# Floor-cleaning robot with a character

**Who and why**
- Hotels, museums and showrooms want hard floors cleaned during opening hours by a machine their guests enjoy.
- We build it to order for single customers, about 10 a year.

**What it is**
- A wheeled indoor cleaning robot with the look of a small figure: a body, two wheeled legs and a head.
- It sucks up dirt in a path at least 250 mm wide.
- It turns its head 40° each way, nods 10° each way and bows its body at least 5°.

**Size and movement**
- At most 750 mm long and 1 m tall in any pose; passes a 650 mm clear opening with its hose trailing.
- At most 25 kg, so that one person can lift it by a built-in hold.
- At least 0.4 m/s on the level; drives and stands on 1 in 12 ramps.
- Crosses accessible door sills: 12.7 mm high with 1 in 2 bevels, or a 6 mm square edge.
- Runs two hours on its own 24 V supply at 90 W. No mains on board.

**Must fit**
- The customer's vacuum unit: up to 0.2 bar of suction, with a long hose ending in a 32 mm taper cuff with a spring lock button.
- That hose must not tip the robot or lie in the cleaned lane.

**Safety and service**
- Stops for people, furniture and stair edges. One button stops all drives. A trapped hand can be freed.
- Nothing breaks if the tool or hose snags at full push.
- Battery and fuses can be reached with the robot standing. A wheel can be changed without undoing wiring.

**Making and price**
- We are a small prototype workshop. There is no money for moulds, and our print bureau takes nothing longer than 400 mm.
- A premium product: finish and safety come before cost.

The designer's answer:

**1. Loads from the brief**

My mass budget is 20.5 kg. Adding up the pieces gives nearer 23.6 kg, an estimate until one is weighed, so I design for 230 N.

- Lifting: 230 N upward at the hold.
- Ramp: 230 × 1/12 = 19 N along the slope.
- Snag: both wheels at peak torque push 2 × 5 N m / 0.075 m = 133 N, which the tool or hose may have to hold.

**2. Bow from the legs, not the waist**

A waist joint would flex the suction duct and the main wiring, and would need a moving seam across the body. Instead the torso is one rigid piece between two legs that swing about a shoulder axis 534 mm above the floor. Only three cables a side cross each joint.

The legs swing from 2° back to 15° forward. Because a castor carries the front, swinging them forward lifts the shoulders about 19 mm and pitches the body about 7°.

Two balancing wheels without a castor would fall over when power is cut. Two 150 mm wheels on a 380 mm track and one castor stand by themselves.

**3. Getting over sills**

The castor is 56 mm in diameter. On a 6 mm square edge it needs a push of 0.79 times its load (tan of arccos 22/28). On a 1 in 2 bevel it needs 0.5 times. A square 12.7 mm edge would need 1.5 times, so I don't claim that. The belly is cut level 15 mm above the floor, and keeps about 13 mm with the legs fully back.

**4. Where the hose pulls**

If the vacuum hose joined at the top, 850 mm up, a 133 N snag would make 113 N m. The weight can resist sideways with at most 230 × 0.19 = 44 N m. So the hose joins a swivel on the left foot, 48 mm above the floor, where the same pull makes 6.4 N m. It trails beside the foot, outside the cleaned lane.

The gap between belly and foot is 6 mm, too narrow for a hose. A duct therefore climbs the back to a port on the deck, and a corrugated hose arches from there to the foot. The arch gives as the leg swings. It costs height and extra hose.

A bought 280 mm double-jointed tool trails between the feet with 10 mm to spare each side. Its neck pushes onto a 32 mm taper under the base plate.

**5. Shoulder drive**

If the castor carried nothing, each wheel would bear 115 N. With the legs fully back the axle lies 180 mm behind the shoulder, so standing takes less than 115 × 0.18 = 20.7 N m. Backing adds each wheel's push times the shoulder's height: 26.7 N × 0.53 m = 14 N m at rated torque. Together that passes the 30 N m I size the drive for, so the driver boards hold a wheel that drives backward to 1.3 N m, about 1 A. It then pushes 1.3 / 0.075 = 17.3 N, and the shoulder bears 20.7 + 17.3 × 0.53 = 29.9 N m. Both wheels still push 35 N, which leaves 16 N on the ramp for rolling and hose drag. Braking from forward travel keeps the full 2 N m, and loads the shoulders the same way. At 53 N it stays within 30 N m only if the castor carries at least 230 − 2 × (30 − 14) / 0.18 = 52 N, which is to be weighed. With the drives cut, the worms lock the wheels and can brake harder than that, so the stop button is to be tested with the legs fully back.

- The planetary motor gives 12 N m, 18 at peak. A 30:60 belt doubles that to 24 and 36, before losses.
- Speed is 11 rpm / 2 = 33°/s, against the 15°/s I want.
- At 30 N m the belt pulls 30 / 0.0477 = 630 N, of 700 allowed. A bearing beyond the motor pulley shares that pull with the gearhead.
- A spring brake holds the pose without power.
- The 25 mm hollow shaft runs in two 6905 bearings 40 mm apart. Its 15 mm bore takes the leg's cables, which only twist there.

Rubber stops are met 1.5° past each end of travel, and their steel cores at 3.3°.

**6. Wheel drive**

A 50:1 worm motor lies along each leg and drives the axle through a 1:1 belt. The worm holds the wheel, so it needs no brake. At 64 rpm the robot does 0.5 m/s. Two wheels at 2 N m push 53 N, which leaves 34 N on the ramp for rolling and hose drag. The belt carries 5 / 0.0159 = 314 N at peak, of 335 allowed.

The axle is held on both sides of the wheel, by the spar and by a removable fork plate. With the fork off, the wheel slides out inward.

**7. Frame and lifting hold**

Printed shells could not keep belt centres and bearings true, so they carry no drive loads. Two 5 mm aluminium side plates, six 12 mm square bars, a deck and a base plate do.

The tail of the cowl is the hold, with a 40 × 20 × 4 mm box spar inside it. The thin cover under the tail is no handhold, so the fingers bear on an aluminium grip, 80 mm wide. Its rib stands through the cover and is screwed against the spar.

Lifted there, the robot hangs nose down. I estimate its centre of mass about 210 mm ahead of the grip and 210 mm below it, so it tips by about 45°. The grip's face slopes 18° already and then stands at about 63°, where fingers slide off. So the grip still needs a lip about 20 mm deep, for the fingers to hook round.

A hand at the tail's very end would bend a 4 mm deck most across two of the cowl's screw holes: 230 N × 225 mm / 310 mm³ = 167 MPa, against about 240 MPa yield for 6061-T6. A jerk can double that, so the deck is 6 mm: 167 × (4/6)² = 74 MPa.

**8. Head**

A servo of 3.2 N m turns the neck through 32:48 gears, giving 4.8 N m before losses against a 3 N m peak. The neck shaft is hollow for cables. A second servo tilts the head directly, against a 2 N m peak. Travel is 45° and 15° each way.

**9. Keeping people and stairs safe**

- Eleven ultrasonic pairs watch for obstacles and six optical sensors watch the floor.
- At the motors' full speed the robot would carry ½ × 23.6 × 0.5² = 2.95 J. Braking at 53 N takes 56 mm, and the belly sensors see the floor 85 mm ahead of the castor. Down a ramp only 34 N brakes, which would take 87 mm, so the control board caps the speed at 0.4 m/s: 1.89 J / 34 N = 56 mm.
- If the head meets a desk edge, the wheels could push the robot over backwards. The belly sensors lose the floor once the castor lifts 20 mm, and gates on the driver boards then cut forward drive.
- As a leg swings back, a wedge closes between thigh and cowl. A switching edge there trips at 15 N, cuts the backward drive and closes the brake. Forward swing stays possible, to free a hand. With the stop pressed or the battery flat it isn't, so the corner of the cowl that carries each switching edge must pull off sideways by hand, and leave room to draw the fingers out.
- The stop button drops two relays in series, which cuts all six drives and closes both shoulder brakes.

**10. Processes for ten a year**

- Shells: PA12 powder printing, 3 mm thick. Splits at waist and knee, and a cowl in four quarters, keep every printed piece under 400 mm. The flat tail cover is 404 mm wide, so it is cut from 2 mm ABS sheet. Laps and pegs locate the sections; they are bonded, filled and painted before anything is fitted.
- Visor: smoked resin, printed and polished.
- Plates, leg spars and brackets: laser-cut aluminium, bent from 5052 where they need bends.
- Housings, spacers and posts: turned aluminium. Tail grip: milled aluminium. Shoulder shafts and axles: C45 steel with ground seats.
- Bought: motors, servos, belts, pulleys, bearings, wheels, castor, sensors, hoses, floor tool and a 24 V 10 Ah battery.

Apart from the hose anchor and its fittings, both legs use the same pieces, one set turned half round. So one foot's edge sonar looks ahead and the other's astern.

**11. Assembly**

1. Build each shoulder and its belt drive on a side plate.
2. Screw four bars to the right side; add castor, base plate, battery cradle and floor port, then the left side, the battery and the bench-tested board tray.
3. Fit deck, neck, tail spar and duct, then lower the cowl.
4. Bolt on the legs. Thread their cables and close the outer shells.
5. Fit wheels, forks and inner foot shells from inside.
6. Add the head, front shell, rear shell, tail cover and grip, floor tool and hose.

**12. Service**

With the floor tool, tail grip and tail cover off, the rear shell draws out between the legs while the robot stands. Its leads have loops, so it can stand off while they are unplugged. The front shell needs the robot on a stand.

**13. Check against the brief**

- Path 250 mm: met, 264 between the tool's end runners.
- Head 40° and 10°: met, 45° and 15°. Bow 5°: met, about 7°.
- Length 750 mm: met, about 650.
- Height 1 m: met, about 880 standing and 915 in the bow, over the hose.
- Opening 650 mm: met, 532 with the hose trailing and 560 with the swivel straight out.
- Mass 25 kg: met on the 23.6 kg estimate; to be weighed. Lifting by the tail: missed until the grip has its lip, then to be tested; the grip carries the load to the spar.
- Speed 0.4 m/s: met, at the cap.
- Ramp: the wheels push 53 N forward and 35 N backward against the slope's 19 N; rolling and hose drag are to be measured against the rest. Standing without rolling away: met, the self-locking worms hold 19 N / 2 × 0.075 m = 0.7 N m a wheel. I estimate tipping at about 11° in the full bow, against 4.8°; to be tested.
- Sills: clearance met in the normal stance, 15 mm over 12.7. With the legs fully back less than 1 mm is left; that and the climbing forward are to be tested. Climbing backward: missed. At a 6 mm edge a wheel needs up to 115 N × 0.029 m = 3.4 N m, and the backward limit is 1.3, so the robot has to turn round and cross forward. Before release the customer must be asked whether that will do; if not, the shoulder drive must be made stronger, to allow a higher limit.
- Two hours: met, 240 Wh / 90 W = 2.7 h. 24 V and no mains: met.
- Vacuum hose: 32 mm taper and lock hole met; sealing at 0.2 bar to be tested.
- Hose tipping: met by the low swivel. Hose clear of the lane: met driving straight; to be tested in turns.
- Stopping for people, furniture and stairs, and freeing a hand under power: to be tested. Freeing it without power: missed. One stop button: met.
- Snag at 133 N: tool going forward, to be tested. Hose going forward, missed: a pull straight astern puts 133 N × 0.49 m = 65 N m on the left shoulder, less 35 N m from its wheel's push, and with the standing load that passes the belt's 33. So the swivel needs a breakaway joint that parts by (30 − 20.7) / (0.49 − 0.53/2) = 41 N. Suction on the 32 mm bore makes up 0.02 N/mm² × 804 mm² = 16 N of that, so its catch may hold only 25 N, which is to be tested against the hose's ordinary drag. The swivel's end stop, at about 42 MPa in nylon, is to be tested too. Backing, to be tested: at peak torque the push would put 66.5 N × 0.53 m = 35 N m on each shoulder besides its standing load, over the belt's 33, but the backward limit holds the two together to 20.7 + 9.2 = 29.9 N m.
- Battery, fuse and wheel access: met.
- No moulds: met. Printed pieces up to 400 mm: met, the longest are the belly halves at 379.
- Price: not costed.

A trade-off I accept: the hose anchor stands out on the left. One I don't: tip-over protection relies on sensors and gates, not an extra roller, so one must go behind each wheel, clear of sills. Fixed to the leg, it would sink as the body bows, by 100 mm × sin 8° = 14 mm at 100 mm behind the axle, so its place has to be worked out.

These changes aren't yet in the model that follows, and all hold up its release:

1. Ask the customer whether crossing sills only forward will do, and if not, strengthen the shoulder drive. Work out and draw the rollers, the tail grip's lip, the hose's breakaway and the pull-off cowl corners, whose catches must hold when a switching edge trips and let go sideways by hand. Then add up the mass again.
2. Weigh the castor's load with the legs fully back, then test ramps, sills, lifting, tipping, stopping, snags and hand release on that build, with the speed cap and the backward limit set.

design.py (build123d, millimetres) builds the pieces and their assembly, and ends with product, the parts list, where each made piece names the folder of its shop programs. Its other words: bodies: what moves as one, the first standing still; joins: how the copies of a body hold; joints: a tree, each at 0 in the pose drawn; stops: copies that meet at the end of a range; couples: gears, screws, belts and cables; rolls: how it runs on the floor; cables: drawn only; order: each copy with the way it comes from, and how far; show: about six seconds of the product at work; along: threaded on before the wire is fixed; bends: pressed aside as the other moves; yearly: how many are made in a year; spec: the ratings, loads, sizes and flows of such a product; drives: what moves each axis; tools: tool points with their payload; tolerances: datums, sizes and fits that matter, by piece. Part 1 of 4:

FILE: design.py
"""Wheeled cleaning service robot: a leaning body between two swinging, wheeled legs, with a pan-and-tilt head and a suction line."""

import math
from functools import cache

from build123d import *


# Axes. Side pieces are drawn as (u, s, y): u forward, s down the link from the shoulder, y outward. The right side is the left one turned half round.
WHEEL_R, WHEEL_W, TRACK = 75, 32, 380
LEG_LENGTH, LEG_LEAN, BODY_LEAN = 490, 20.5, 20
SHOULDER_Z = WHEEL_R + LEG_LENGTH * math.cos(math.radians(LEG_LEAN))
LEG_RANGE, PAN_RANGE, TILT_RANGE = [-2, 15], [-45, 45], [-15, 15]
HEAD_X, HEAD_Z = -63, 697
CASTOR_X, CASTOR_TRAIL, CASTOR_R, CASTOR_H, CASTOR_HOLES = 184, 15, 28, 72, 24
WALL = 3
CLEAR = {3: 3.4, 4: 4.5, 5: 5.5, 6: 6.6}  # clearance holes
PILOT = {2.2: 1.8, 2.9: 2.3}  # pilot holes for tapping screws

# Body shells
BODY_HALF_DEPTH, BODY_HALF_WIDTH = 168, 159
CHEST_BACK = [(-125, 148), (-75, 162), (-33, 172), (20, 176), (70, 173), (120, 169), (170, BODY_HALF_DEPTH)]  # s, and the back behind the axis
CHEST_RIM = [(-260, 594), (-115, 548), (-70, 582), (60, 582), (150, 512), (260, 512)]  # x, z under the cowl
WAIST_S = 167  # chest and belly are printed apart and bonded here
BELLY_S, BELLY_DROP, SEAM = 376, 163, 0.5
LAP, LAP_T, GLUE_GAP, PEG_D, PEG_HOLE, PEG_SLOT = 6, 2, 0.2, 3.5, 3.8, 5  # laps and pegs that locate the bonded sections
FLAT_Y, FLAT_S = 144, 183
PAD_Y, PAD_U, PAD_S = 163, (-75, 92), (-70, 98)
SKIRT_U, SKIRT_R, SKIRT_S, HEEL_U, HEEL_R = 6, 54, 542, -52, 32
GROUND_CLEARANCE = 15  # skirt and heel are cut level here. The castor mounts a square step of 6, or a door sill of 12.7 that is bevelled 1 in 2
SHELL_SCREWS = [(u, 215 + 55 * k) for u in (-25, 25) for k in range(4)]
LINK_U, LINK_Y, LINK_S, LINK_T, LINK_SEAT = 13, 60, 514, 4, 76
PANEL_S, PANEL_HALF, PANEL_PROUD, DOME_S = (182, 370), 46, 6, 322
PANEL_SCREWS = [(y, s) for y in (-36, 36) for s in (196, 356)]
START_S, START_U, READY_S = 408, 174, 381
POD_U, POD_HALF, POD_S = -183, 28, (58, 162)
KEY_S, GAUGE_S, SOCKET_S, LAMP_S = 82, 116, 145, 38
PANEL_HOLE, SOCKET_HOLE, STOP_HOLE = 19, 16, 16
GROOVE_AT, GROOVE_SLOPE = (96, 408), 43
BELLY_SONAR, LOW_SONAR = (106, 341), (70, 489)  # y and s of the pair's middle
SONAR_PITCH, SONAR_D, SONAR_CAN, SONAR_SEAT, SONAR_BOARD, SONAR_SCREW = 29, 23, 16, 6, 13.5, 7.5
LANE_SONAR_S, HIGH_SONAR_S, REAR_SONAR_S, REAR_SONAR_SUNK = 441, 239, 300, 4.5  # on the centre line: level ahead, up at desk edges, and level astern under the key's lanyard
FLOOR_SENSOR_D, FLOOR_SENSOR_DEEP = 10, 8  # six optical floor sensors look down for stair edges
BELLY_FLOOR_SENSOR, FLOOR_SENSOR_LEAN = (40, 516), 25  # y and s; degrees ahead of plumb, so that it sees the floor 85 ahead of the castor

# Cowl and tail
COWL_TOP, COWL_HALF, COWL_EDGE, COWL_HEM, HEM_RISE = 649, 207, 15, 486, 36
BIB_BEND, BIB_SLOPE, BIB_NOSE, BIB_X = (30, 100), 41.5, 40, 211  # where the top bends down and by what radius; slope; nose radius; front
BIB_PLAN = [(0.72, 0.985), (0.5, 0.9), (0.3, 0.71), (0.15, 0.46), (0.04, 0.21)]  # shares of the bib's depth and of the half width
TAIL_PLAN = [(-150, COWL_HALF), (-194, 200), (-228, 176), (-258, 141), (-281, 101), (-294, 62), (-299, 30), (-300, 0)]  # the wings, at the hem
RAKE_Z, RAKE_R = 585, 75  # above this the wings' rear faces curve forward; the tail's spine stands out between them
TAIL_HEM, TAIL_SLOPE = (-107, 533), 17.7
NOTCH_R, NOTCH_BACK, NOTCH_FRONT, NOTCH_CORNER = 71, 28.5, 25.5, 26
PINCH_STRIP, PINCH_REACH = (7, 3), (45, 26)  # the switching strip on each notch's rear corner: wide and thick; how far it runs up the edge and along the hem
WELL_R, WELL_SCREW_R = 87, 73  # the visor runs 2 clear of the rim and the seam strip
STRIP_W, STRIP_PROUD, STRIP_SUNK = 14, 1.3, 2.7
TAIL_PANEL_X, TAIL_PANEL_HALF, TAIL_PANEL_H, TAIL_PANEL_GRIP, KEYPAD_X = (-340, -213), (38, 62), 7.5, 3.6, -275
TAIL_PANEL_SCREWS = [(x, side * y) for x, y in ((-325, 25), (-230, 40)) for side in (-1, 1)]
TAIL_COVER_SCREWS = [(x, side * y) for x, y in ((-215, 26), (-75, 172)) for side in (-1, 1)]  # along the hem
SPAR_SCREWS = [(-262, -10), (-262, 10)]
RIB_DEEP, LONG_PEGS, CROSS_PEGS, CROSS_PEG_S = 11, (-180, -320, 110, 170), (100, 180), -115.5  # bonding ribs and their pegs
TAIL_COVER_T, SPINE_TOP = 2, COWL_TOP - 0.5  # the panel lies in a shallow seat
STOP_AT = (-118, 596)

# Legs
LEG_TOP_R, LEG_HALF, LEG_KNEE, LEG_END, CHEEK_R = 65, 87, 225, 505, 66
THIGH_Y, FOOT_Y, LEG_PARTING, LEG_EDGE = (167, 219), (150, 239), 175, 8  # thicknesses
SWELL_R, SWELL_RUN, SWELL_OUTER_S, SWELL_INNER_S = 95, 13, 366, 396
THIGH_SCREWS, FOOT_SCREWS = [(0, -47), (-44, 218), (44, 218)], [(-55, 486), (55, 486)]
INNER_SCREWS, HUB_SCREWS = [(-30, 110), (30, 110), (-42, 279), (42, 279)], [(-42, 494), (42, 494)]
FACE_SONAR_S, EDGE_SONAR_S, EDGE_SONAR_Y = 310, 396, 195
SOLE_S, SOLE_HALF, SOLE_RIBS = (376, 501), 39, (365, 414, 463, 512)  # the raised oval: its two centres, half width and ribs
DISC_D, DISC_HOLE, DISC_WALL, DISH_D, PRY_NOTCH = 60, 50, 4, 73, (8, 1.5)
INNER_JOINT_S, OUTER_JOINT_R = 255, SWELL_R + SWELL_RUN + 1.5
BUMPER, BUMPER_S, BUMPER_Y = (86, 12, 7), 425, 225  # the red switching strip on the front of each foot
BUMPER_LEAD_S, FOOT_LEAD = 455, 3  # where its lead goes into the foot; the sheathed leads in the foot
FOOT_SENSOR, FOOT_SENSOR_LEAN = (73, 510, 222), 20.5  # in both corners of the sole: one looks plumb down ahead of the tyre, one behind it

# Head
HEAD_R, VISOR_R, HELMET_R, EAR_R, EAR_Y = 93.5, 96.5, 100, 43, 88
NECK_CUT, BROW, CHIN, NAPE = -77, 30, -34, 6
CREST_PLAN, CREST_TOP = [(-110, 13), (-20, 27), (68, 38), (90, 20)], 101

# Suction line, 32 bore
HOSE_BORE, PORT_AT, PORT_BEND, WAND_D, WAND_LENGTH = 32, (-56, 130, 647), 22, 35, 190
WAND_BORE, ELBOW_BORE, CUFF_D, CUFF_GRIP = 31, 28, 44, 16  # the corrugated hose has the wand's outside and bore
HOSE_WAY = [(-145, 141, 856), (-166, 164, 860), (-188, 195, 850), (-213, 228, 823), (-234, 252, 783), (-245, 266, 721), (-247, 270, 634), (-244, 270, 509), (-240, 268, 333)]
PORT_SCREWS, PORT_RUN_Z, PORT_SPIGOT = [(-26, 124), (-26, 140)], 617.5, 22
DUCT_COLUMN, DUCT_WAY, DUCT_BEND = (-108, 85), [(-108, 85, -25), (-120, 52, 150)], 60  # the duct as (u, y, s), and the radius of all its bends
ANCHOR_AT, ANCHOR_D, ANCHOR_HIGH, ANCHOR_PLATE, ANCHOR_RAMP = (-236, 266, 74), 48, 40, 8, 12
ANCHOR_PEGS = (8.6, 8)  # in the foot shell's screw wells: the rear one locates the anchor, the front one has room for shrinkage
SWIVEL_D, SWIVEL_HIGH, SWIVEL_PLAY, SWIVEL_RANGE = 38, 34, 0.3, [0, 190]  # from ahead, where it is stowed, round the outside to astern
SWIVEL_SCREW_Z, SWIVEL_SCREW_TURN, SWIVEL_SCREW_R, SWIVEL_OUTLET = 10, 135, 28.5, 30

# Floor tool, which trails between the feet
TOOL_WIDTH, TOOL_PIVOT, TOOL_KNEE, TOOL_LEAN, TOOL_RANGE = 280, (-146, 34), (-54, 46), 22, [-14, 28]
TOOL_BARREL, TOOL_PASSAGE, TOOL_WALL, TOOL_LIP, TOOL_BORE = 20, (40, 20), 2, 3, 27  # 27 l/s pass under its lips at 16 m/s
TOOL_TAPER, TAPER_SLOPE = (59, 87), 1 / 70  # the 32 mm vacuum taper: its two ends along the neck, from the knee, and the slope of a side
PORT_COLLAR, DUCT_SPIGOT, FLOOR_PORT_T = (89, 108), 18, 6  # the spigot ends below the battery's way out
FLOOR_PORT_SCREWS = [(x, y) for x in (30, 58) for y in (-22, 22)]

# Frame
POST_THREAD, POST_DRILL = 14, 17
PLATE_Y, PLATE_T, BAR, BAR_HOLES = 115, 5, 12, 90
DECK_Z, DECK_T, BASE_Z, BASE_T, TRAY_S, TRAY_T, MOUNT_H = 596, 6, 154, 4, 231, 2, 15
DECK_BARS, BASE_BARS, TRAY_BARS = (-100, 42), (80, CASTOR_X), (-50, 50)
BASE_WEB = 72  # between the base plate's windows; it carries the castor's blows to the rear bar
TAIL_SPAR, TAIL_SPAR_X, TAIL_SPAR_FIX = (40, 20, 4), (-278, -160), (-171, -198)
TAIL_GRIP, GRIP_RIB = ((-186, -134), 40, 4), ((-178, -136), 7)  # on the hem's plane: the plate's ends, half width and thickness; the rib's ends and half width
GRIP_SCREWS, GRIP_SEAT = (-267, -245), 590  # x, and the height where their heads bear
BATTERY, BATTERY_X, STRAP_X, STRAP_W, STRAP_FOOT, SHEET_T = (110, 168, 95), 97, 112, 36, 102, 2

# Shoulder
SHOULDER_BEARING, SHOULDER_SEATS, HOUSING_PCD, HOUSING_D = (25, 42, 9), (121, 161), 66, 50  # 6905
FLANGE_PCD, FLANGE_Y, CABLE_BORE, CABLE_WINDOW_Y, SHAFT_END = 48, 201, 15, 188, 49
LEVER_Y, LEVER_T, PULLEY_Y, PULLEY_W, SHOULDER_KEY = 106, 4, 76, 30, (8, 5, 25)
BELT_PITCH, SHOULDER_TEETH, SHOULDER_BELT, SHOULDER_CENTRES = 5, (60, 30), (90, 25), 109.9  # 5GT: 630 N at 30 N m, of 700 allowed
MOTOR_TURN, MOTOR_Y, MOTOR_PCD, MOTOR_POSTS = 24, 67, 35, [(-44, 88), (44, 88), (0, 146)]
DRIVE_POSTS, DRIVE_POST_D, POST_SPIGOT = [(-33, 127), (33, 127)], 14, (10, 5.5)  # they make one rigid carriage of the motor's plate and the bearing's
SLIDE_T, SLIDE_END, TAKE_UP, OUTBOARD_BEARING = 6, 162, 2.5, (12, 24, 6)  # 6901; it takes 60% of the belt's pull, and leaves the gearhead 280 N
STOP_R, LEVER_HALF, BUFFER, OVERRUN = 64, 7, (16, 12, 9.5), 1.5  # rubber, steel core, length; the rubber is met 1.5 degrees past the range, the core at 3.3
READER_TURN, READER_Y, READER_SCREWS, READER_POSTS = -118, 67, [(-14, 43), (14, 43)], [(-15, 58), (15, 58)]

# Wheel drive
SPAR_Y, SPAR_T, SPAR_HALF, SPAR_DEEP, SPAR_FLANGE_S = 208, 4, 57, 25, (-14, 420)
FORK_Y, FORK_T, FORK_POSTS = 157, 3, [(u, s) for u in (-38, 38) for s in (352, 402)]
WHEEL_BEARING, HUB_PCD, HUB_H, WHEEL_SEAT, WHEEL_KEY = (12, 28, 8), 40, 10, 15, (5, 5, 16)  # 6001
WHEEL_TEETH, WHEEL_BELT, WHEEL_MOTOR_S, WHEEL_PULLEY_Y = 20, (70, 12), 365, 214.5  # 5GT: 315 N at 5 N m, of 335 allowed
WORM_SCREWS, WORM_TAKE_UP = [(u, s) for u in (-22, 22) for s in (-34, 16)], 2  # the screws stand clear of the belt's runs
PULLEY_KEY, PULLEY_KEYWAY, AXLE_END = (3, 3, 14), (3.2, 227.5), 235  # the keyway's floor and middle

# Neck; heights from the top of the deck
NECK_BEARING, NECK_SEATS, NECK_PCD, NECK_TOP, YOKE_PCD = (20, 32, 7), (2, 9), 48, 49, 29  # 6804
GEAR_MODULE, GEAR_TEETH, GEAR_Z, GEAR_W = 1, (48, 32), -15, 8
PAN_CENTRES = GEAR_MODULE * sum(GEAR_TEETH) / 2
SERVO_Z, SERVO_POSTS = -32, [(x, y) for x in (40, 74) for y in (-26, 26)]
SERVO_EARS, HORN_Z, HORN_PCD = [(x, y) for x in (-34.85, 14.65) for y in (-5, 5)], 17, 14  # standard servo
YOKE_HALF, YOKE_T, CRADLE_HALF, CRADLE_X = 27, 3, 47, 50
HEAD_SCREWS, HELMET_SCREW, CAMERA_HOLES = [(-18, -6), (18, -6)], (0, 18), 10.5

# Boards on the tray: middle (u, y), then length and width
BOARD_T, BOARD_LIFT, BOARD_INSET = 1.6, 6, 4
POWER_BOARD, CONTROL_BOARD, COMPUTER = ((-40, 64), (100, 92)), ((-40, -17), (100, 62)), ((-40, -80), (85, 56))
DRIVER_BOARD = ((58, 55), (84, 100))
POWER_PLUGS = {"battery": (-42, -26), "key": (-42, -11), "charger": (-42, 2), "stop": (-42, 20), "gauge": (-30, -40), "lamp": (-18, -40), "ready": (17, -40), "start": (30, -40), "logic": (-18, 41), "computer": (22, 41), "left": (43, -15), "right": (43, 7)}
CONTROL_PLUGS = {"power": (24, 26), "left": (43, 11), "right": (43, -11), "pan": (-8, -25), "tilt": (5, -25), "keypad": (-43, 0), "host": (-24, -25)}
DRIVER_PLUGS = {"supply": (-34, 29), "link": (-35, -28), "shoulder": (-35, 1), "wheel": (-18, 43), "encoder": (-18, -44), "rear": (-5, -44), "pinch": (-3, 44), "wheel encoder": (9, 44), "foot": (24, 44),
                "centre": (36, 28), "belly": (36, 12), "low": (36, -6), "floor": (36, -24)}

# The junction board in each outer foot shell: middle (u, s), width and length, the height of its back, and its sockets along it
FOOT_BOARD, FOOT_BOARD_Y, FOOT_BOARD_HOLES = ((-67, 400), (18, 74)), 231, [(0, -33), (0, 33)]
FOOT_PLUGS = {"face": -24, "edge": -16, "front floor": -8, "bumper": 0, "trunk": 8, "rear floor": 16}


# ---------------------------------------------------------------- frames and shared features

def sin(a):
    return math.sin(math.radians(a))


def cos(a):
    return math.cos(math.radians(a))


def ring_of(pcd, count, start=0):
    return [(pcd / 2 * cos(start + 360 * k / count), pcd / 2 * sin(start + 360 * k / count)) for k in range(count)]


def swung(points, angle):
    """Points (u, s) swung forward about the shoulder."""
    return [(u * cos(angle) + s * sin(angle), s * cos(angle) - u * sin(angle)) for u, s in points]


def on_body(x, z):
    """A place of the standing robot as (u, s) on the body."""
    z -= SHOULDER_Z
    return x * cos(BODY_LEAN) + z * sin(BODY_LEAN), x * sin(BODY_LEAN) - z * cos(BODY_LEAN)


def facing(at, way, x=None):
    return Location(Plane(at, x_dir=x, z_dir=way))


FLIP, OUT = Rot(180, 0, 0), Rot(-90, 0, 0)
BODY, LEG = Pos(0, 0, SHOULDER_Z) * Rot(0, -BODY_LEAN, 0), Pos(0, 0, SHOULDER_Z) * Rot(0, LEG_LEAN, 0)
SIDES, LEGS = ([link * Rot(0, 0, turn) * OUT for turn in (0, 180)] for link in (BODY, LEG))  # left, right
DRIVES = [side * Rot(0, 0, -MOTOR_TURN) for side in SIDES]
NECK, HEAD = Pos(HEAD_X, 0, DECK_Z), Pos(HEAD_X, 0, HEAD_Z)
EARS = [HEAD * facing((0, 0, 0), (0, side, 0), (-side, 0, 0)) for side in (1, -1)]  # y up, z outward
HEM = Pos(TAIL_HEM[0], 0, TAIL_HEM[1]) * Rot(0, TAIL_SLOPE, 0)
TRAY = BODY * Pos(0, 0, -TRAY_S)
PORT = Pos(PORT_AT) * Rot(0, -BODY_LEAN, 0)
KNEE = Pos(TOOL_KNEE[0], 0, TOOL_KNEE[1])
TOOL_NECK = KNEE * Rot(0, TOOL_LEAN, 0)
READERS = [side * Rot(0, 0, -way * READER_TURN) for side, way in zip(SIDES, (1, -1))]
CUT = Mode.SUBTRACT


def rods(d, z0, z1, points=((0, 0),), mode=Mode.ADD, at=Location()):
    with Locations(*[at * Pos(x, y, (z0 + z1) / 2) for x, y in points]):
        Cylinder(d / 2, abs(z1 - z0), mode=mode)


def holes(d, z0, z1, points=((0, 0),), at=Location()):
    rods(d, z0, z1, points, CUT, at)


def block(x, y, z, mode=Mode.ADD, at=Location()):
    with Locations(at * Pos(sum(x) / 2, sum(y) / 2, sum(z) / 2)):
        Box(*(abs(b - a) for a, b in (x, y, z)), mode=mode)


def outline(points):
    """A face through (x, y) or (x, y, corner radius)."""
    with BuildSketch() as sketch:
        Polygon(*[p[:2] for p in points], align=None)
        for p in points:
            if len(p) > 2:
                fillet(sketch.vertices().sort_by_distance(p[:2])[0], p[2])
    face = sketch.face()
    return face if face.normal_at().Z > 0 else -face


def prism(face, z0, z1, mode=Mode.ADD, at=Location()):
    extrude(at * Pos(0, 0, z0) * face, amount=z1 - z0, dir=Plane(at).z_dir, mode=mode)


def across(points, half, mode=Mode.ADD):
    """An outline in (x, z), run across the robot."""
    prism(outline(points), -half, half, mode, Location(Plane.XZ))


def spin(profile, mode=Mode.ADD, at=Location()):
    """A body of revolution from (radius, z) or (radius, z, corner radius)."""
    revolve(at * Location(Plane.XZ) * outline(profile), Axis(at), mode=mode)


def turned(outside, inside=()):
    """A turned piece from its outer and inner lines (radius, z), both with z rising."""
    with BuildPart() as piece:
        spin([*outside, *(inside[::-1] or [(0, outside[-1][1]), (0, outside[0][1])])])
    return piece.part


def both_sides(half):
    """Mirrors the points (x, y, ...) of half an outline about x = 0."""
    return [*half, *[(-p[0], *p[1:]) for p in half[::-1] if p[0]]]


def sonar_pad(half=13.5):
    return outline([(x * 29, y * half, 6) for x, y in ((-1, -1), (1, -1), (1, 1), (-1, 1))])


def sonar_pads(seats):
    for seat in seats:
        prism(sonar_pad(), -SONAR_SEAT, 5, CUT, seat)


def sonar_holes(seats):
    for seat in seats:
        holes(SONAR_D + 2 * GLUE_GAP, -SONAR_SEAT - 1, 6, ring_of(SONAR_PITCH, 2), seat)


def floor_sensor_pads(seats):
    for seat in seats:
        holes(FLOOR_SENSOR_D + 5, -FLOOR_SENSOR_DEEP, 5, at=seat)


def floor_sensor_holes(seats):
    for seat in seats:
        holes(FLOOR_SENSOR_D + GLUE_GAP, -FLOOR_SENSOR_DEEP - 1, 6, at=seat)


def pegs(places, way, male, at=Location()):
    """Two pegs that stand on a glue face, or their hole and slot. The slot points at the hole, and takes up the prints' shrinkage."""
    first, second = (at * facing(place, way, Vector(places[1]) - Vector(places[0])) for place in places)
    if male:
        for seat in (first, second):
            spin([(0, -1), (PEG_D / 2, -1), (PEG_D / 2, 2.2), (PEG_D / 2 - 0.6, 2.8), (0, 2.8)], at=seat)
    else:
        holes(PEG_HOLE, -1, 3.5, at=first)
        with BuildSketch() as slot:
            SlotOverall(PEG_SLOT, PEG_HOLE)
        prism(slot.face(), -1, 3.5, CUT, second)


# ---------------------------------------------------------------- body shells, drawn as (u, y, -s)

def belly_seat(y, s, along):
    """A place on the front of the belly, with z pointing out of it."""
    drop = max(s - BELLY_S, 0)
    u = BODY_HALF_DEPTH * math.sqrt(1 - (y / BODY_HALF_WIDTH) ** 2 - (drop / BELLY_DROP) ** 2)
    way = Vector(u / BODY_HALF_DEPTH**2, y / BODY_HALF_WIDTH**2, -drop / BELLY_DROP**2).normalized()
    return facing((u, y, -s), way, Vector(along) - way * way.dot(Vector(along)))


BELLY_SEATS = [belly_seat(side * y, s, along) for side in (1, -1) for (y, s), along in ((BELLY_SONAR, (0, 0, 1)), (LOW_SONAR, (0.6, -side, 0)))]
LEVEL = Vector(cos(BODY_LEAN), 0, -sin(BODY_LEAN))
LANE_SEAT = facing(belly_seat(0, LANE_SONAR_S, (0, 1, 0)).position - LEVEL, LEVEL, (0, 1, 0))
HIGH_SEAT = facing((BODY_HALF_DEPTH + PANEL_PROUD, 0, -HIGH_SONAR_S), (1, 0, 0), (0, -1, 0))
REAR_SEAT = facing((REAR_SONAR_SUNK - BODY_HALF_DEPTH, 0, -REAR_SONAR_S), -LEVEL, (0, -1, 0))
BELLY_FLOOR_SEATS = [facing(belly_seat(side * BELLY_FLOOR_SENSOR[0], BELLY_FLOOR_SENSOR[1], (0, 1, 0)).position, (sin(FLOOR_SENSOR_LEAN - BODY_LEAN), 0, -cos(FLOOR_SENSOR_LEAN - BODY_LEAN))) for side in (1, -1)]
FLANKS = [Rot(0, 0, turn) * OUT for turn in (0, 180)]
FRONT, BACK = facing((0, 0, 0), (1, 0, 0), (0, -1, 0)), facing((0, 0, 0), (-1, 0, 0), (0, 1, 0))  # (across, s, outward)
LINK_SCREWS = [(-LINK_U, LINK_S), (LINK_U, LINK_S)]


def chest_form(wall):
    with BuildPart() as form:
        for s, back in CHEST_BACK:
            with BuildSketch(Plane.XY.offset(-s)), Locations(((BODY_HALF_DEPTH - back) / 2, 0)):
                Ellipse((BODY_HALF_DEPTH + back) / 2 - wall, BODY_HALF_WIDTH - wall)
        loft()
        with BuildPart():  # shoulder pads
            corners = [(PAD_U[0] + wall, PAD_S[0], 12), (PAD_U[1] - wall, PAD_S[0], 12), (PAD_U[1] - wall, PAD_S[1] - wall, 14 - wall), (PAD_U[0] + wall, PAD_S[1] - wall, 30 - wall)]
            prism(outline(corners), wall - PAD_Y, PAD_Y - wall, at=OUT)
            fillet(edges().group_by(Axis.Y)[0] + edges().group_by(Axis.Y)[-1], 8 - wall)
        with BuildPart():  # switch pod
            block((POD_U + wall, -150), (wall - POD_HALF, POD_HALF - wall), (wall - POD_S[1], -wall - POD_S[0]))
            fillet(edges().filter_by(Axis.X), 12 - wall)
            fillet(edges().group_by(Axis.X)[0], 5 - wall)
    return form.part


@cache
def chest():
    with BuildPart() as room:
        add(chest_form(WALL))
        with BuildSketch(Plane.XY.offset(4 - WAIST_S)):  # bonding flange
            Rectangle(400, 400)
            Ellipse(BODY_HALF_DEPTH - 10, BODY_HALF_WIDTH - 10, mode=CUT)
        extrude(amount=-10, mode=CUT)
    with BuildPart() as shell:
        add(chest_form(0))
        add(room.part, mode=CUT)
        block((-300, 300), (-300, 300), (-WAIST_S, -300), CUT)
        across([(u, -s) for u, s in (on_body(*p) for p in [*CHEST_RIM, (260, 800), (-260, 800)])], 300, CUT)
        holes(HOUSING_D + 1, -200, 200, at=OUT)
    return shell.part


def make_chest_front():
    with BuildPart() as piece:
        add(chest())
        block((-300, SEAM / 2), (-300, 300), (-300, 300), CUT)
        block((0, HOUSING_D / 2 + 0.5), (-300, 300), (0, 300), CUT)  # open above the shoulders, so that the shell can drop from under the bib
    return piece.part


def make_chest_rear():
    with BuildPart() as piece:
        add(chest())
        block((-SEAM / 2, 300), (-300, 300), (-300, 300), CUT)
        for d, s in ((PANEL_HOLE + 0.3, KEY_S), (SOCKET_HOLE + 0.3, SOCKET_S), (5.2, LAMP_S)):
            holes(d, 165, 190, [(0, s)], BACK)
        block((-15.1, 15.1), (GAUGE_S - 10.1, GAUGE_S + 10.1), (170, 190), CUT, BACK)
        for side in (1, -1):  # tongues that keep the front half flush
            face = PAD_Y - WALL
            block((-10, LAP), (side * (face - GLUE_GAP - LAP_T), side * (face - GLUE_GAP)), (-85, -40))
            block((-10, -1), (side * (face - 1), side * (face + 1)), (-85, -40))
    return piece.part


def belly_oval(wall):
    """Straight down to BELLY_S, then half an ellipsoid, whose tip the castor's opening takes."""
    top = WAIST_S - wall
    rows = [(top + (BELLY_S - top) * k / 10, 1) for k in range(10)] + [(BELLY_S + (BELLY_DROP - wall) * sin(a), cos(a)) for a in range(0, 85, 7)]
    with BuildPart() as form:
        for s, share in rows:
            with BuildSketch(Plane.XY.offset(-s)):
                Ellipse((BODY_HALF_DEPTH - wall) * share, (BODY_HALF_WIDTH - wall) * share)
        loft()
    return form.part


def belly_form(wall):
    with BuildPart() as form:
        add(belly_oval(wall))
        for side in (1, -1):  # the flats that the feet swing past
            flat = [(FLAT_Y - wall, -600), (FLAT_Y - wall, wall / 2 - FLAT_S, 8 + wall), (FLAT_Y + 21 - wall, wall / 2 - FLAT_S + 18), (200, wall / 2 - FLAT_S + 18), (200, -600)]
            prism(outline([(side * p[0], *p[1:]) for p in flat]), -200, 200, CUT, Location(Plane.YZ))
    return form.part


def bead(end, at):
    """The barb on a spigot's end, behind which the hose clip sits."""
    spin([(0, end - 3), (HOSE_BORE / 2 + 0.5, end - 3), (HOSE_BORE / 2 - 0.3, end), (0, end)], at=at)


@cache
def belly():
    with BuildPart() as room:
        add(belly_form(WALL))
        with BuildSketch(Plane.XY.offset(-WAIST_S + 4)):  # bonding flange
            Rectangle(400, 400)
            Ellipse(BODY_HALF_DEPTH - 10, BODY_HALF_WIDTH - 10, mode=CUT)
        extrude(amount=-8, mode=CUT)
        for flank in FLANKS:
            holes(12, PLATE_Y + PLATE_T, 150, SHELL_SCREWS, flank)
            holes(12, LINK_Y + LINK_T, 110, LINK_SCREWS, flank)
        holes(8, BODY_HALF_DEPTH - 14, 175, PANEL_SCREWS, FRONT)
        holes(32, START_U - 14, 175, [(0, START_S)], FRONT)
        sonar_pads([*BELLY_SEATS, LANE_SEAT])
        prism(sonar_pad(15.5), -SONAR_SEAT, 12, CUT, REAR_SEAT)
        floor_sensor_pads(BELLY_FLOOR_SEATS)
    with BuildPart() as skirt:
        spin([(0, -500), (SKIRT_R + 1, -500), (SKIRT_R, -SKIRT_S, 2), (0, -SKIRT_S)], at=Pos(SKIRT_U, 0, 0))
        spin([(0, -490), (HEEL_R + 6, -490), (HEEL_R + 6, 30 - SKIRT_S), (HEEL_R - 8, -SKIRT_S), (0, -SKIRT_S)], at=Pos(HEEL_U, 0, 0))
        block((0, 300), (-100, 100), (-50, GROUND_CLEARANCE), CUT, BODY.inverse())
    with BuildPart() as shell:
        add(belly_form(0))
        add(skirt.part)
        spin([(0, 150), (20, 150), (16, START_U, 2), (0, START_U)], at=FRONT * Pos(0, START_S, 0))
        add(room.part, mode=CUT)
        holes(2 * (SKIRT_R - WALL), -490, -560, [(SKIRT_U, 0)])
        for flank in FLANKS:
            holes(CLEAR[5], PLATE_Y, 150, SHELL_SCREWS, flank)
            holes(CLEAR[4], LINK_Y, 110, LINK_SCREWS, flank)
            holes(8.5, LINK_SEAT, 110, LINK_SCREWS, flank)
        for inset, s, height in ((9, WAIST_S + 3, 3), (10 + GLUE_GAP, WAIST_S, 4)):  # the lip that stands inside the chest's flange
            with BuildSketch(Plane.XY.offset(-s)):
                Ellipse(BODY_HALF_DEPTH - inset, BODY_HALF_WIDTH - inset)
                Ellipse(BODY_HALF_DEPTH - 10 - GLUE_GAP - LAP_T, BODY_HALF_WIDTH - 10 - GLUE_GAP - LAP_T, mode=CUT)
            extrude(amount=height)
    return shell.part


def make_belly_front():
    with BuildPart() as groove:  # seam of the lower cover
        block((0, 120), (-200, 200), (-1, 1), at=Pos(GROOVE_AT[0], 0, -GROOVE_AT[1]) * Rot(0, GROOVE_SLOPE, 0))
        add(belly_oval(1.6), mode=CUT)
    with BuildPart() as piece:
        add(belly())
        block((-300, SEAM / 2), (-300, 300), (-600, 0), CUT)
        add(groove.part, mode=CUT)
        sonar_holes([*BELLY_SEATS, LANE_SEAT])
        floor_sensor_holes(BELLY_FLOOR_SEATS)
        prism(outline([(x, s, 10) for x, s in ((-30, 205), (30, 205), (30, 348), (-30, 348))]), 150, 180, CUT, FRONT)  # service opening
        holes(PILOT[2.9], 150, 175, PANEL_SCREWS, FRONT)
        holes(PANEL_HOLE + 0.3, 150, 180, [(0, START_S)], FRONT)
        holes(27, 150, START_U - WALL, [(0, START_S)], FRONT)
        holes(5.2, 150, 180, [(0, READY_S)], FRONT)
        holes(7, 150, BODY_HALF_DEPTH - WALL, [(0, READY_S)], FRONT)
    return piece.part


def make_belly_rear():
    with BuildPart() as piece:
        add(belly())
        block((-SEAM / 2, 300), (-300, 300), (-600, 0), CUT)
        holes(HOSE_BORE + 12, 40, 135, at=BODY.inverse() * TOOL_NECK)  # round the floor tool's neck
        sonar_holes([REAR_SEAT])
        with BuildSketch(Plane(REAR_SEAT)):  # the niche that lets the rear sonar look level
            SlotCenterToCenter(SONAR_PITCH, SONAR_D + 1)
        extrude(amount=15, mode=CUT)
    return piece.part


PANEL_SEAT, SPEAKER_SEAT = BODY_HALF_DEPTH - 1, BODY_HALF_DEPTH + 7


def make_belly_panel():
    with BuildPart() as piece:
        with BuildSketch(Plane.XY.offset(-PANEL_S[0])):
            Ellipse(BODY_HALF_DEPTH + PANEL_PROUD, BODY_HALF_WIDTH + PANEL_PROUD)
        extrude(amount=PANEL_S[0] - PANEL_S[1])
        corners = [(-PANEL_HALF, PANEL_S[0] + 1, 14), (PANEL_HALF, PANEL_S[0] + 1, 14), (PANEL_HALF, PANEL_S[1] - 1, 14), (-PANEL_HALF, PANEL_S[1] - 1, 14)]
        prism(outline(corners), 150, 200, Mode.INTERSECT, FRONT)
        spin([(0, 165), (42, 165), (26, 186, 30), (0, 186)], at=FRONT * Pos(0, DOME_S, 0))  # loudspeaker dome
        with BuildSketch(Plane.XY.offset(-PANEL_S[0] + 5)):
            Ellipse(BODY_HALF_DEPTH + 0.05, BODY_HALF_WIDTH + 0.05)
        extrude(amount=-200, mode=CUT)
        holes(40.2, 160, SPEAKER_SEAT, [(0, DOME_S)], FRONT)
        holes(36, 160, 183, [(0, DOME_S)], FRONT)
        holes(2.5, 180, 190, [(x, DOME_S + s) for x, s in [(0, 0), *ring_of(12, 6), *ring_of(24, 12)]], FRONT)
        prism(sonar_pad(), -10, -SONAR_SEAT, CUT, HIGH_SEAT)
        sonar_holes([HIGH_SEAT])
        for s in (222, 256):
            block((-60, 60), (s - 0.8, s + 0.8), (BODY_HALF_DEPTH + 3, 180), CUT, FRONT)
        holes(CLEAR[3], 150, 180, PANEL_SCREWS, FRONT)
        holes(6.4, PANEL_SEAT, 180, PANEL_SCREWS, FRONT)
    return piece.part


# ---------------------------------------------------------------- cowl and tail, drawn about the floor under the shoulder

def bib_front(z, wall):
    """How far the cowl reaches forward at a height: over a bend, down a slope, round the nose."""
    x, r = BIB_BEND
    slope_x, slope_z = x + (r - wall) * sin(BIB_SLOPE), COWL_TOP - r + (r - wall) * cos(BIB_SLOPE)
    nose_x = BIB_X - BIB_NOSE + (BIB_NOSE - wall) * sin(BIB_SLOPE)
    nose_z = slope_z - (nose_x - slope_x) * sin(BIB_SLOPE) / cos(BIB_SLOPE)
    if z > slope_z:
        return x + math.sqrt(max((r - wall) ** 2 - (z - COWL_TOP + r) ** 2, 0))
    if z > nose_z:
        return slope_x + (slope_z - z) * cos(BIB_SLOPE) / sin(BIB_SLOPE)
    return BIB_X - BIB_NOSE + math.sqrt((BIB_NOSE - wall) ** 2 - max(z - nose_z + (BIB_NOSE - wall) * cos(BIB_SLOPE), 0) ** 2)


def under_top(x, deep):
    """The height at a depth under the cowl's flat top or under the bib's slope."""
    bend, r = BIB_BEND
    return min(COWL_TOP - deep, COWL_TOP - r + (r - deep - (x - bend) * sin(BIB_SLOPE)) / cos(BIB_SLOPE))


def tail_line(inset):
    """The tail's outline from the left side round to the right, moved inward."""
    line = [Vector(p) for p in TAIL_PLAN] + [Vector(x, -y) for x, y in TAIL_PLAN[-2::-1]]
    ways = [Vector(-1, 0), *((b - a).normalized() for a, b in zip(line, line[2:])), Vector(1, 0)]
    return [p + Vector(-way.Y, way.X) * inset for p, way in zip(line, ways)]


def u_turn(line, step):
    """A curve through points that leaves along x and comes back along x."""
    return Edge.make_spline(line, [Vector(step, 0), Vector(-step, 0)], parameters=list(range(len(line))), scale=False)


TAIL_STEP = TAIL_PLAN[0][0] - TAIL_PLAN[1][0]


def cowl_form(wall):
    r, sections = COWL_EDGE - wall, []
    rows = [(z, wall) for z in (COWL_HEM - 8 - wall, 490, 503, 516, 530, 546, 562, 578, 594, 607, 617, 624, 629)]
    rows += [(COWL_TOP - COWL_EDGE + r * sin(a), COWL_EDGE - r * cos(a)) for a in (0, 15, 30, 45, 60, 75, 90)]
    for z, inset in rows:
        half, front, up = COWL_HALF - inset, bib_front(z, wall), Vector(0, 0, z)
        depth = 42 + 0.5 * (front - BIB_BEND[0])
        bib = [(front - depth, half), *((front - depth * a, half * b) for a, b in BIB_PLAN), (front, 0)]
        bib = [Vector(x, -y) + up for x, y in bib] + [Vector(p) + up for p in bib[-2::-1]]
        rake = Vector(max(z + wall / 3 - RAKE_Z, 0) ** 2 / (2 * RAKE_R), 0)
        tail = [p + up + rake for p in tail_line(inset)]
        sections.append(Wire([u_turn(bib, 0.33 * depth), Edge.make_line(bib[-1], tail[0]), u_turn(tail, -TAIL_STEP), Edge.make_line(tail[-1], bib[0])]))
    return Solid.make_loft(sections)


def spine_plan(inset):
    """The tail's spine and the panel that caps it."""
    (rear, front), (narrow, wide) = TAIL_PANEL_X, TAIL_PANEL_HALF
    half = [(rear + inset, narrow - inset, 16 - inset), (front - inset, wide - inset, 18 - inset)]
    return [*half, *[(x, -y, r) for x, y, r in half[::-1]]]


def notch_edge(angle, side, z):
    """The place (x, z) on the notch's rear (-1) or front (1) edge."""
    return side * (NOTCH_R + (SHOULDER_Z - z) * sin(angle)) / cos(angle), z


NOTCH_HEEL, NOTCH_WAYS = notch_edge(NOTCH_BACK, -1, TAIL_HEM[1] - 7), (90 - NOTCH_BACK, 180 - TAIL_SLOPE)  # the rear corner; the elevations of edge and hem


def leg_notch():
    """All that lies under the cowl's hem, with the notch that the legs swing in."""
    apex = SHOULDER_Z + NOTCH_R * (cos(NOTCH_BACK) + cos(NOTCH_FRONT)) / sin(NOTCH_BACK + NOTCH_FRONT)
    tip = (-400, TAIL_HEM[1] + (TAIL_HEM[0] + 400) * sin(TAIL_SLOPE) / cos(TAIL_SLOPE))
    front = [(*notch_edge(NOTCH_FRONT, 1, apex), NOTCH_R), (*notch_edge(NOTCH_FRONT, 1, COWL_HEM), 20)]
    across([tip, (*NOTCH_HEEL, NOTCH_CORNER), *front, (300, COWL_HEM + HEM_RISE), (300, 400), (-400, 400)], 300, CUT)


def heel_line(deep, longer=0):
    """Down the notch's rear edge, round its corner and along the hem, at a depth in the cowl; as (x, z)."""
    edge, hem = (Vector(cos(a), sin(a)) for a in NOTCH_WAYS)
    into_edge, into_hem, heel = Vector(-edge.Y, edge.X), Vector(hem.Y, -hem.X), Vector(NOTCH_HEEL)
    top, end = heel + edge * (PINCH_REACH[0] + longer) + into_edge * deep, heel + hem * (PINCH_REACH[1] + longer) + into_hem * deep
    corner = heel + (into_edge + into_hem) * deep / (1 + into_edge.dot(into_hem))
    return [(top.X, top.Y), (corner.X, corner.Y, NOTCH_CORNER - deep), (end.X, end.Y)]


def heel_band(shallow, deep, y, mode=Mode.ADD, longer=0):
    prism(outline([*heel_line(shallow, longer), *heel_line(deep, longer)[::-1]]), -max(y), -min(y), mode, Location(Plane.XZ))


WELL_SCREWS = [(HEAD_X + x, y) for x, y in ring_of(2 * WELL_SCREW_R, 4, 45)]
STOP_PAD = 0.5
STOP_SEAT = facing((STOP_AT[0], COWL_HALF + STOP_PAD, STOP_AT[1]), (0, 1, 0), (1, 0, 0))
SPAR_TOP, COVER_SUNK = DECK_Z + TAIL_SPAR[1], 0.5
KEYPAD, KEYPAD_LEAD = (84, 26, 3), (KEYPAD_X - 26, 0)


def seam_band(side, grow, top, bottom, end=NOTCH_R - 6):
    """A band over the cowl's top and down its side, between two levels above its surface."""
    start = (PORT_AT[1] + 24 if side > 0 else 60) - grow
    with BuildPart() as band:
        for lift, inner, mode in ((top, start, Mode.ADD), (bottom, start - 5, CUT)):
            corners = [(inner, COWL_TOP + lift), (COWL_HALF + lift, COWL_TOP + lift, COWL_EDGE + lift), (COWL_HALF + lift, 560 + lift), (inner, 560 + lift)]
            prism(outline([(side * p[0], *p[1:]) for p in corners]), -80, 20, mode, Location(Plane.YZ))
        block((-STRIP_W / 2 - grow, STRIP_W / 2 + grow), (-300, 300), (end, 200), Mode.INTERSECT, BODY)
        holes(2 * (WELL_R - grow), 600, 700, [(HEAD_X, 0)])
    return band.part


@cache
def cowl():
    with BuildPart() as room:
        add(cowl_form(WALL))
        prism(outline(spine_plan(WALL)), COWL_HEM, SPINE_TOP - WALL)
        holes(2 * (WELL_R + WALL), DECK_Z + 12, 700, [(HEAD_X, 0)])
        holes(15, SPAR_TOP, 700, SPAR_SCREWS)
        holes(9, COVER_SUNK + TAIL_COVER_T, 150, TAIL_COVER_SCREWS, HEM)
        holes(9, SPINE_TOP - TAIL_PANEL_GRIP, 700, TAIL_PANEL_SCREWS)
        corner = BIB_BEND[0] + (BIB_BEND[1] - RIB_DEEP) * sin(BIB_SLOPE / 2) / cos(BIB_SLOPE / 2)
        across([(-400, COWL_TOP - RIB_DEEP), (corner, COWL_TOP - RIB_DEEP, BIB_BEND[1] - RIB_DEEP), (186, under_top(186, RIB_DEEP)), (260, under_top(186, RIB_DEEP)), (260, 700), (-400, 700)], 3, CUT)  # bonding ribs
        block((-3, 3), (-300, 300), (112, 200), CUT, BODY)
    with BuildPart() as shell:
        add(cowl_form(0))
        prism(outline(spine_plan(0)), COWL_HEM + 10, SPINE_TOP)
        prism(outline(spine_plan(-0.2)), SPINE_TOP, 700, CUT)
        add(room.part, mode=CUT)
        for side in (1, -1):
            add(seam_band(side, WALL, -1, -STRIP_SUNK - WALL))
            add(seam_band(side, 0.1, 5, -STRIP_SUNK - 0.1), mode=CUT)
        leg_notch()
        for side in (1, -1):  # the pinch strip's ledge, set back so that the strip's face is the notch's edge
            heel_band(1, PINCH_STRIP[1] + WALL, (side * (COWL_HALF - PINCH_STRIP[0]), side * (COWL_HALF - 1)))
            heel_band(-1, PINCH_STRIP[1], (side * 190, side * 220), CUT, 0.2)
        rods(2 * (WELL_R + WALL), DECK_Z, DECK_Z + 12, [(HEAD_X, 0)])  # the neck well, which stands on the deck
        holes(2 * WELL_R, DECK_Z + WALL, 700, [(HEAD_X, 0)])
        holes(2 * (WELL_SCREW_R - 9), DECK_Z - 1, 700, [(HEAD_X, 0)])
        holes(CLEAR[4], DECK_Z - 1, 700, WELL_SCREWS + SPAR_SCREWS)
        holes(8.5, SPAR_TOP + 4, 700, SPAR_SCREWS)
        holes(6, DECK_Z, DECK_Z + 1.5, [(HEAD_X + x, y) for x, y in SERVO_POSTS[2:]])  # room for the tips of the servo plate's screws
        holes(CLEAR[3], COWL_TOP - 5, 700, TAIL_PANEL_SCREWS)
        holes(8, COWL_TOP - 15, 700, [KEYPAD_LEAD])
        holes(PILOT[2.9], 0, 16, TAIL_COVER_SCREWS, HEM)
    return shell.part


def cowl_quarter(way, side):
    """Front (1) or rear (-1), left (1) or right (-1): printed in four, pegged and bonded before the top coat."""
    with BuildPart() as piece:
        add(cowl())
        block((0, -way * 600), (-300, 300), (-300, 400), CUT, BODY)
        block((-400, 300), (0, -side * 300), (400, 700), CUT)
        pegs([(x, 0, under_top(x, RIB_DEEP - 4)) for x in LONG_PEGS if x * way > 0], (0, -1, 0), side > 0)
        pegs([(0, side * y, -CROSS_PEG_S) for y in CROSS_PEGS], (1, 0, 0), way < 0, BODY)
        if side > 0:
            holes(WAND_D + 7, -30, 30, at=PORT)
        if side > 0 > way:
            rods(36, -2.5, 0, at=STOP_SEAT)
            holes(STOP_HOLE + 0.3, -10, 1, at=STOP_SEAT)
    return piece.part


def make_cowl_front_left():
    return cowl_quarter(1, 1)


def make_cowl_front_right():
    return cowl_quarter(1, -1)


def make_cowl_rear_left():
    return cowl_quarter(-1, 1)


def make_cowl_rear_right():
    return cowl_quarter(-1, -1)


def seam_strip(side):
    """The butt strap that is bonded into a rebate across the joint of front and rear cowl."""
    return seam_band(side, 0, STRIP_PROUD, -STRIP_SUNK, NOTCH_R + 0.5)


def make_seam_strip_left():
    return seam_strip(1)


def make_seam_strip_right():
    return seam_strip(-1)


def make_tail_panel():
    with BuildPart() as piece:
        prism(outline(spine_plan(0)), 0, TAIL_PANEL_H)
        fillet(piece.edges().group_by(Axis.Z)[-1], 3)
        block((KEYPAD_X - KEYPAD[0] / 2 - 0.1, KEYPAD_X + KEYPAD[0] / 2 + 0.1), (-KEYPAD[1] / 2 - 0.1, KEYPAD[1] / 2 + 0.1), (TAIL_PANEL_H - KEYPAD[2], 20), CUT)
        holes(8, -1, 20, [KEYPAD_LEAD])
        for side in (1, -1):  # hollowed from below
            prism(outline([(x, side * y, 4) for x, y in ((-318, 16), (-237, 16), (-237, 53), (-318, 38))]), -1, TAIL_PANEL_H - WALL, CUT)
        holes(PILOT[2.9], 0, TAIL_PANEL_H - 1, TAIL_PANEL_SCREWS)
    return piece.part


def make_tail_cover():
    """Closes the tail from below, round the back of the chest; drawn on the hem's plane."""
    with BuildPart() as piece:
        with BuildSketch():
            with BuildLine():
                edge = [((p.X - TAIL_HEM[0]) / cos(TAIL_SLOPE), p.Y) for p in tail_line(WALL + 2)]
                add(u_turn([Vector(p) for p in edge], -TAIL_STEP))
                Polyline(edge[-1], (-6, edge[-1][1]), (-6, edge[0][1]), edge[0])
            make_face()
            add(outline([((x - TAIL_HEM[0]) / cos(TAIL_SLOPE), y, r) for x, y, r in spine_plan(WALL + 1)]))
            with Locations((112, 0)):
                Ellipse(202, 166, mode=CUT)
            window((GRIP_RIB[0][0] - 0.5, GRIP_RIB[0][1] + 0.5), (-GRIP_RIB[1] - 0.5, GRIP_RIB[1] + 0.5), 1)  # for the grip's rib
            with Locations(*TAIL_COVER_SCREWS):
                Circle(CLEAR[3] / 2, mode=CUT)
        extrude(amount=TAIL_COVER_T)
    return piece.part


def make_tail_grip():
    """Fingers lift on its plate, under the tail cover; its rib stands through the cover and bears on the spar. Drawn on the hem's plane."""
    ((rear, front), half, t), (rib, rib_half), level = TAIL_GRIP, GRIP_RIB, HEM.inverse()
    with BuildPart() as piece:
        prism(outline([(rear, -half, 10), (front, -half, 10), (front, half, 10), (rear, half, 10)]), -t, 0)
        fillet(piece.edges().group_by(Axis.Z)[0], 1.5)
        block(rib, (-rib_half, rib_half), (-1, 40))
        block((-400, 0), (-100, 100), (DECK_Z, 700), CUT, level)
        for d, top in ((CLEAR[4], 700), (8.5, GRIP_SEAT)):
            holes(d, 500, top, [(x, 0) for x in GRIP_SCREWS], level)
    return piece.part


# ---------------------------------------------------------------- leg shells, drawn as (u, s, y)

LEG_SEATS = [Pos(0, FACE_SONAR_S, FOOT_Y[1]), facing((LEG_HALF, EDGE_SONAR_S, EDGE_SONAR_Y), (1, 0, 0), (0, -1, 0))]
FOOT_FLOOR_SEATS = [facing((way * FOOT_SENSOR[0], *FOOT_SENSOR[1:]), (way * sin(FOOT_SENSOR_LEAN), cos(FOOT_SENSOR_LEAN), 0)) for way in (1, -1)]


@cache
def leg_outline(wall):
    taper = math.degrees(math.atan((LEG_HALF - LEG_TOP_R) / LEG_KNEE))
    with BuildSketch() as side:
        with BuildLine():
            top = (LEG_TOP_R * cos(taper), -LEG_TOP_R * sin(taper))
            knee = (LEG_HALF, top[1] + (LEG_HALF - top[0]) * cos(taper) / sin(taper))
            ThreePointArc((-top[0], top[1]), (0, -LEG_TOP_R), top)
            Polyline(*both_sides([top, knee, (LEG_HALF, LEG_END), (50, LEG_END + 14)]))
        make_face()
        with Locations((0, LEG_LENGTH)):
            Circle(CHEEK_R)
        for at, radius in ((knee, 900), ((LEG_HALF, LEG_END), 9), ((60, LEG_END + 10), 22)):
            fillet([side.vertices().sort_by_distance((way * at[0], at[1]))[0] for way in (-1, 1)], radius)
        if wall:
            offset(amount=-wall)
    return side.face()


def swelling(centre, low, high, way, wall):
    """The foot's swelling on one face: a round ramp from the thigh's face up to the foot's."""
    r, low, high = SWELL_R - wall, low - way * wall, high - way * wall
    spin([(0, 190), (r + SWELL_RUN, 190), (r + SWELL_RUN, low - way * 0.5), (r, high + way * 0.01, 9 - wall), (0, high + way * 0.01)], at=Pos(0, centre, 0))
    block((-100, 100), (centre, 600), (190, high + way))


def leg_slab(faces, wall):
    with BuildPart() as slab:
        prism(leg_outline(wall), faces[0] + wall, faces[1] - wall)
        fillet(slab.edges().group_by(Axis.Z)[-1], LEG_EDGE - wall)
        fillet(slab.edges().group_by(Axis.Z)[0], LEG_EDGE - 2 - wall)
    return slab.part


def leg_form(wall):
    with BuildPart() as form:
        swelling(SWELL_OUTER_S, THIGH_Y[1], FOOT_Y[1], 1, wall)
        swelling(SWELL_INNER_S, THIGH_Y[0], FOOT_Y[0], -1, wall)
        add(leg_slab(FOOT_Y, wall), mode=Mode.INTERSECT)
        add(leg_slab(THIGH_Y, wall))
    return form.part


def sole_pattern():
    """The raised oval on the foot: a long groove inside a ring of pockets, which flared ribs part."""
    middle, long = (0, sum(SOLE_S) / 2), SOLE_S[1] - SOLE_S[0]
    with BuildSketch() as pockets:
        with Locations(middle):
            SlotCenterToCenter(long, 2 * SOLE_HALF - 15, rotation=90)
            SlotCenterToCenter(long, 27, rotation=90, mode=CUT)
        for s, lean in zip(SOLE_RIBS, (-9, 0, 0, 9)):
            for side in (-1, 1):
                add(outline([(side * 5, s - 3 - lean / 3), (side * 40, s - 10 + lean), (side * 40, s + 10 + lean), (side * 5, s + 3 - lean / 3)]), mode=CUT)
        with Locations(middle):
            SlotCenterToCenter(long, 16, rotation=90)
    with BuildPart() as oval:
        with BuildSketch(Plane.XY.offset(FOOT_Y[1] - 1)), Locations(middle):
            SlotCenterToCenter(long, 2 * SOLE_HALF, rotation=90)
        extrude(amount=4)
        fillet(oval.edges().group_by(Axis.Z)[-1], 2.5)
        prism(pockets.sketch, FOOT_Y[1] + 0.8, FOOT_Y[1] + 5, CUT)
    return oval.part

INNER_SEAT, THIGH_SEAT, FOOT_SEAT, HUB_SEAT = SPAR_Y - 36, SPAR_Y + 8, SPAR_Y + 25, FORK_Y - 4  # where the shells' screw heads bear


@cache
def leg_shell():
    with BuildPart() as room:
        add(leg_form(WALL))
        holes(13, SPAR_Y + SPAR_T, 250, THIGH_SCREWS + FOOT_SCREWS)
        holes(13, 140, SPAR_Y, INNER_SCREWS)
        holes(13, 140, FORK_Y, HUB_SCREWS)
        holes(6, FOOT_BOARD_Y, 250, FOOT_BOARD_HOLES, Pos(FOOT_BOARD[0]))
        holes(DISC_D - 2, THIGH_Y[1] - DISC_WALL, 250)
        holes(DISC_D - 2, 140, FOOT_Y[0] + DISC_WALL, [(0, LEG_LENGTH)])
        sonar_pads(LEG_SEATS)
        floor_sensor_pads(FOOT_FLOOR_SEATS)
    with BuildPart() as shell:
        add(leg_form(0))
        add(room.part, mode=CUT)
        add(sole_pattern())
        holes(2 * WHEEL_R + 7, (TRACK - WHEEL_W) / 2 - 3, (TRACK + WHEEL_W) / 2 + 3, [(0, LEG_LENGTH)])
        holes(DISC_HOLE, SPAR_Y, 250)
        holes(DISC_HOLE, 140, FORK_Y, [(0, LEG_LENGTH)])
        holes(63, 160, LEG_PARTING)
        for d, points, seat, way, metal in ((4, THIGH_SCREWS, THIGH_SEAT, 1, SPAR_Y), (4, FOOT_SCREWS, FOOT_SEAT, 1, SPAR_Y), (4, INNER_SCREWS, INNER_SEAT, -1, SPAR_Y), (3, HUB_SCREWS, HUB_SEAT, -1, FORK_Y)):
            holes(9, seat, seat + way * 20, points)
            holes(CLEAR[d], seat, metal + 2, points)
        sonar_holes(LEG_SEATS)
        floor_sensor_holes(FOOT_FLOOR_SEATS)
        holes(PILOT[2.2], FOOT_BOARD_Y, FOOT_BOARD_Y + 6, FOOT_BOARD_HOLES, Pos(FOOT_BOARD[0]))
        holes(FOOT_LEAD + 0.5, -100, 100, [(BUMPER_LEAD_S, BUMPER_Y)], Location(Plane.YZ))  # for the bumper's lead; the hole in the rear edge is filled before the top coat
        rim, face = DISC_D / 2 + 0.5, THIGH_Y[1]
        spin([(rim, face + 1), (rim, face - 1.2), (rim + 1.5, face - 1.2), (DISH_D / 2, face), (DISH_D / 2, face + 1)], CUT)  # the dish round the shoulder's disc
    return shell.part


def outer_laps():
    """Tongues on the outer foot, under the thigh's face and inside both its edges."""
    face, edge, centre = THIGH_Y[1] - WALL, LEG_HALF - WALL, Pos(0, SWELL_OUTER_S, 0)
    r, s = OUTER_JOINT_R, SWELL_OUTER_S - math.sqrt(OUTER_JOINT_R**2 - edge**2)
    lap = [(r - 3.5, face + 1), (r - 3.5, face - GLUE_GAP - LAP_T), (r + LAP, face - GLUE_GAP - LAP_T), (r + LAP, face - GLUE_GAP - 0.6), (r + LAP - 1, face - GLUE_GAP), (r - 0.5, face - GLUE_GAP), (r - 0.5, face + 1)]
    revolve(centre * Rot(0, 0, -125) * Location(Plane.XZ) * outline(lap), Axis(centre), 70)
    for side in (1, -1):
        block((side * (edge - GLUE_GAP - LAP_T), side * (edge - GLUE_GAP)), (s - LAP - 3, s + 12), (LEG_PARTING + 4, face - 9))
        block((side * (edge - 1), side * (edge + 1)), (s + 4, s + 12), (LEG_PARTING + 4, face - 9))


def inner_lap():
    """Tongues on the inner thigh, either side of the wheel motor, which the inner foot's wall covers and holds."""
    face = THIGH_Y[0] + WALL
    for span in ((-70, -20), (20, 70)):
        block(span, (INNER_JOINT_S - 10, INNER_JOINT_S + LAP), (face + GLUE_GAP, face + GLUE_GAP + LAP_T))
        block(span, (INNER_JOINT_S - 10, INNER_JOINT_S - 1), (face - 1, face + 1))


def leg_section(outer, foot):
    """Thigh and foot are printed apart where the swelling starts. The outer two are bonded; the inner foot unscrews by itself, to change the wheel."""
    with BuildPart() as bosses:
        rods(14, LEG_PARTING - 1, SPAR_Y + 1, INNER_SCREWS)
    with BuildPart() as inner_half:
        block((-200, 200), (-100, 600), (100, LEG_PARTING))
        add(bosses.part)
    with BuildPart() as lower:
        if outer:
            rods(2 * OUTER_JOINT_R, 100, 300, [(0, SWELL_OUTER_S)])
        block((-200, 200), (SWELL_OUTER_S if outer else INNER_JOINT_S, 600), (100, 300))
    with BuildPart() as piece:
        add(leg_shell())
        add(inner_half.part, mode=CUT if outer else Mode.INTERSECT)
        add(lower.part, mode=Mode.INTERSECT if foot else CUT)
        if outer and foot:
            outer_laps()
        if not outer and not foot:
            inner_lap()
    return piece.part


def make_outer_thigh_shell():
    return leg_section(True, False)


def make_outer_foot_shell():
    return leg_section(True, True)


def make_inner_thigh_shell():
    return leg_section(False, False)


def make_inner_foot_shell():
    return leg_section(False, True)
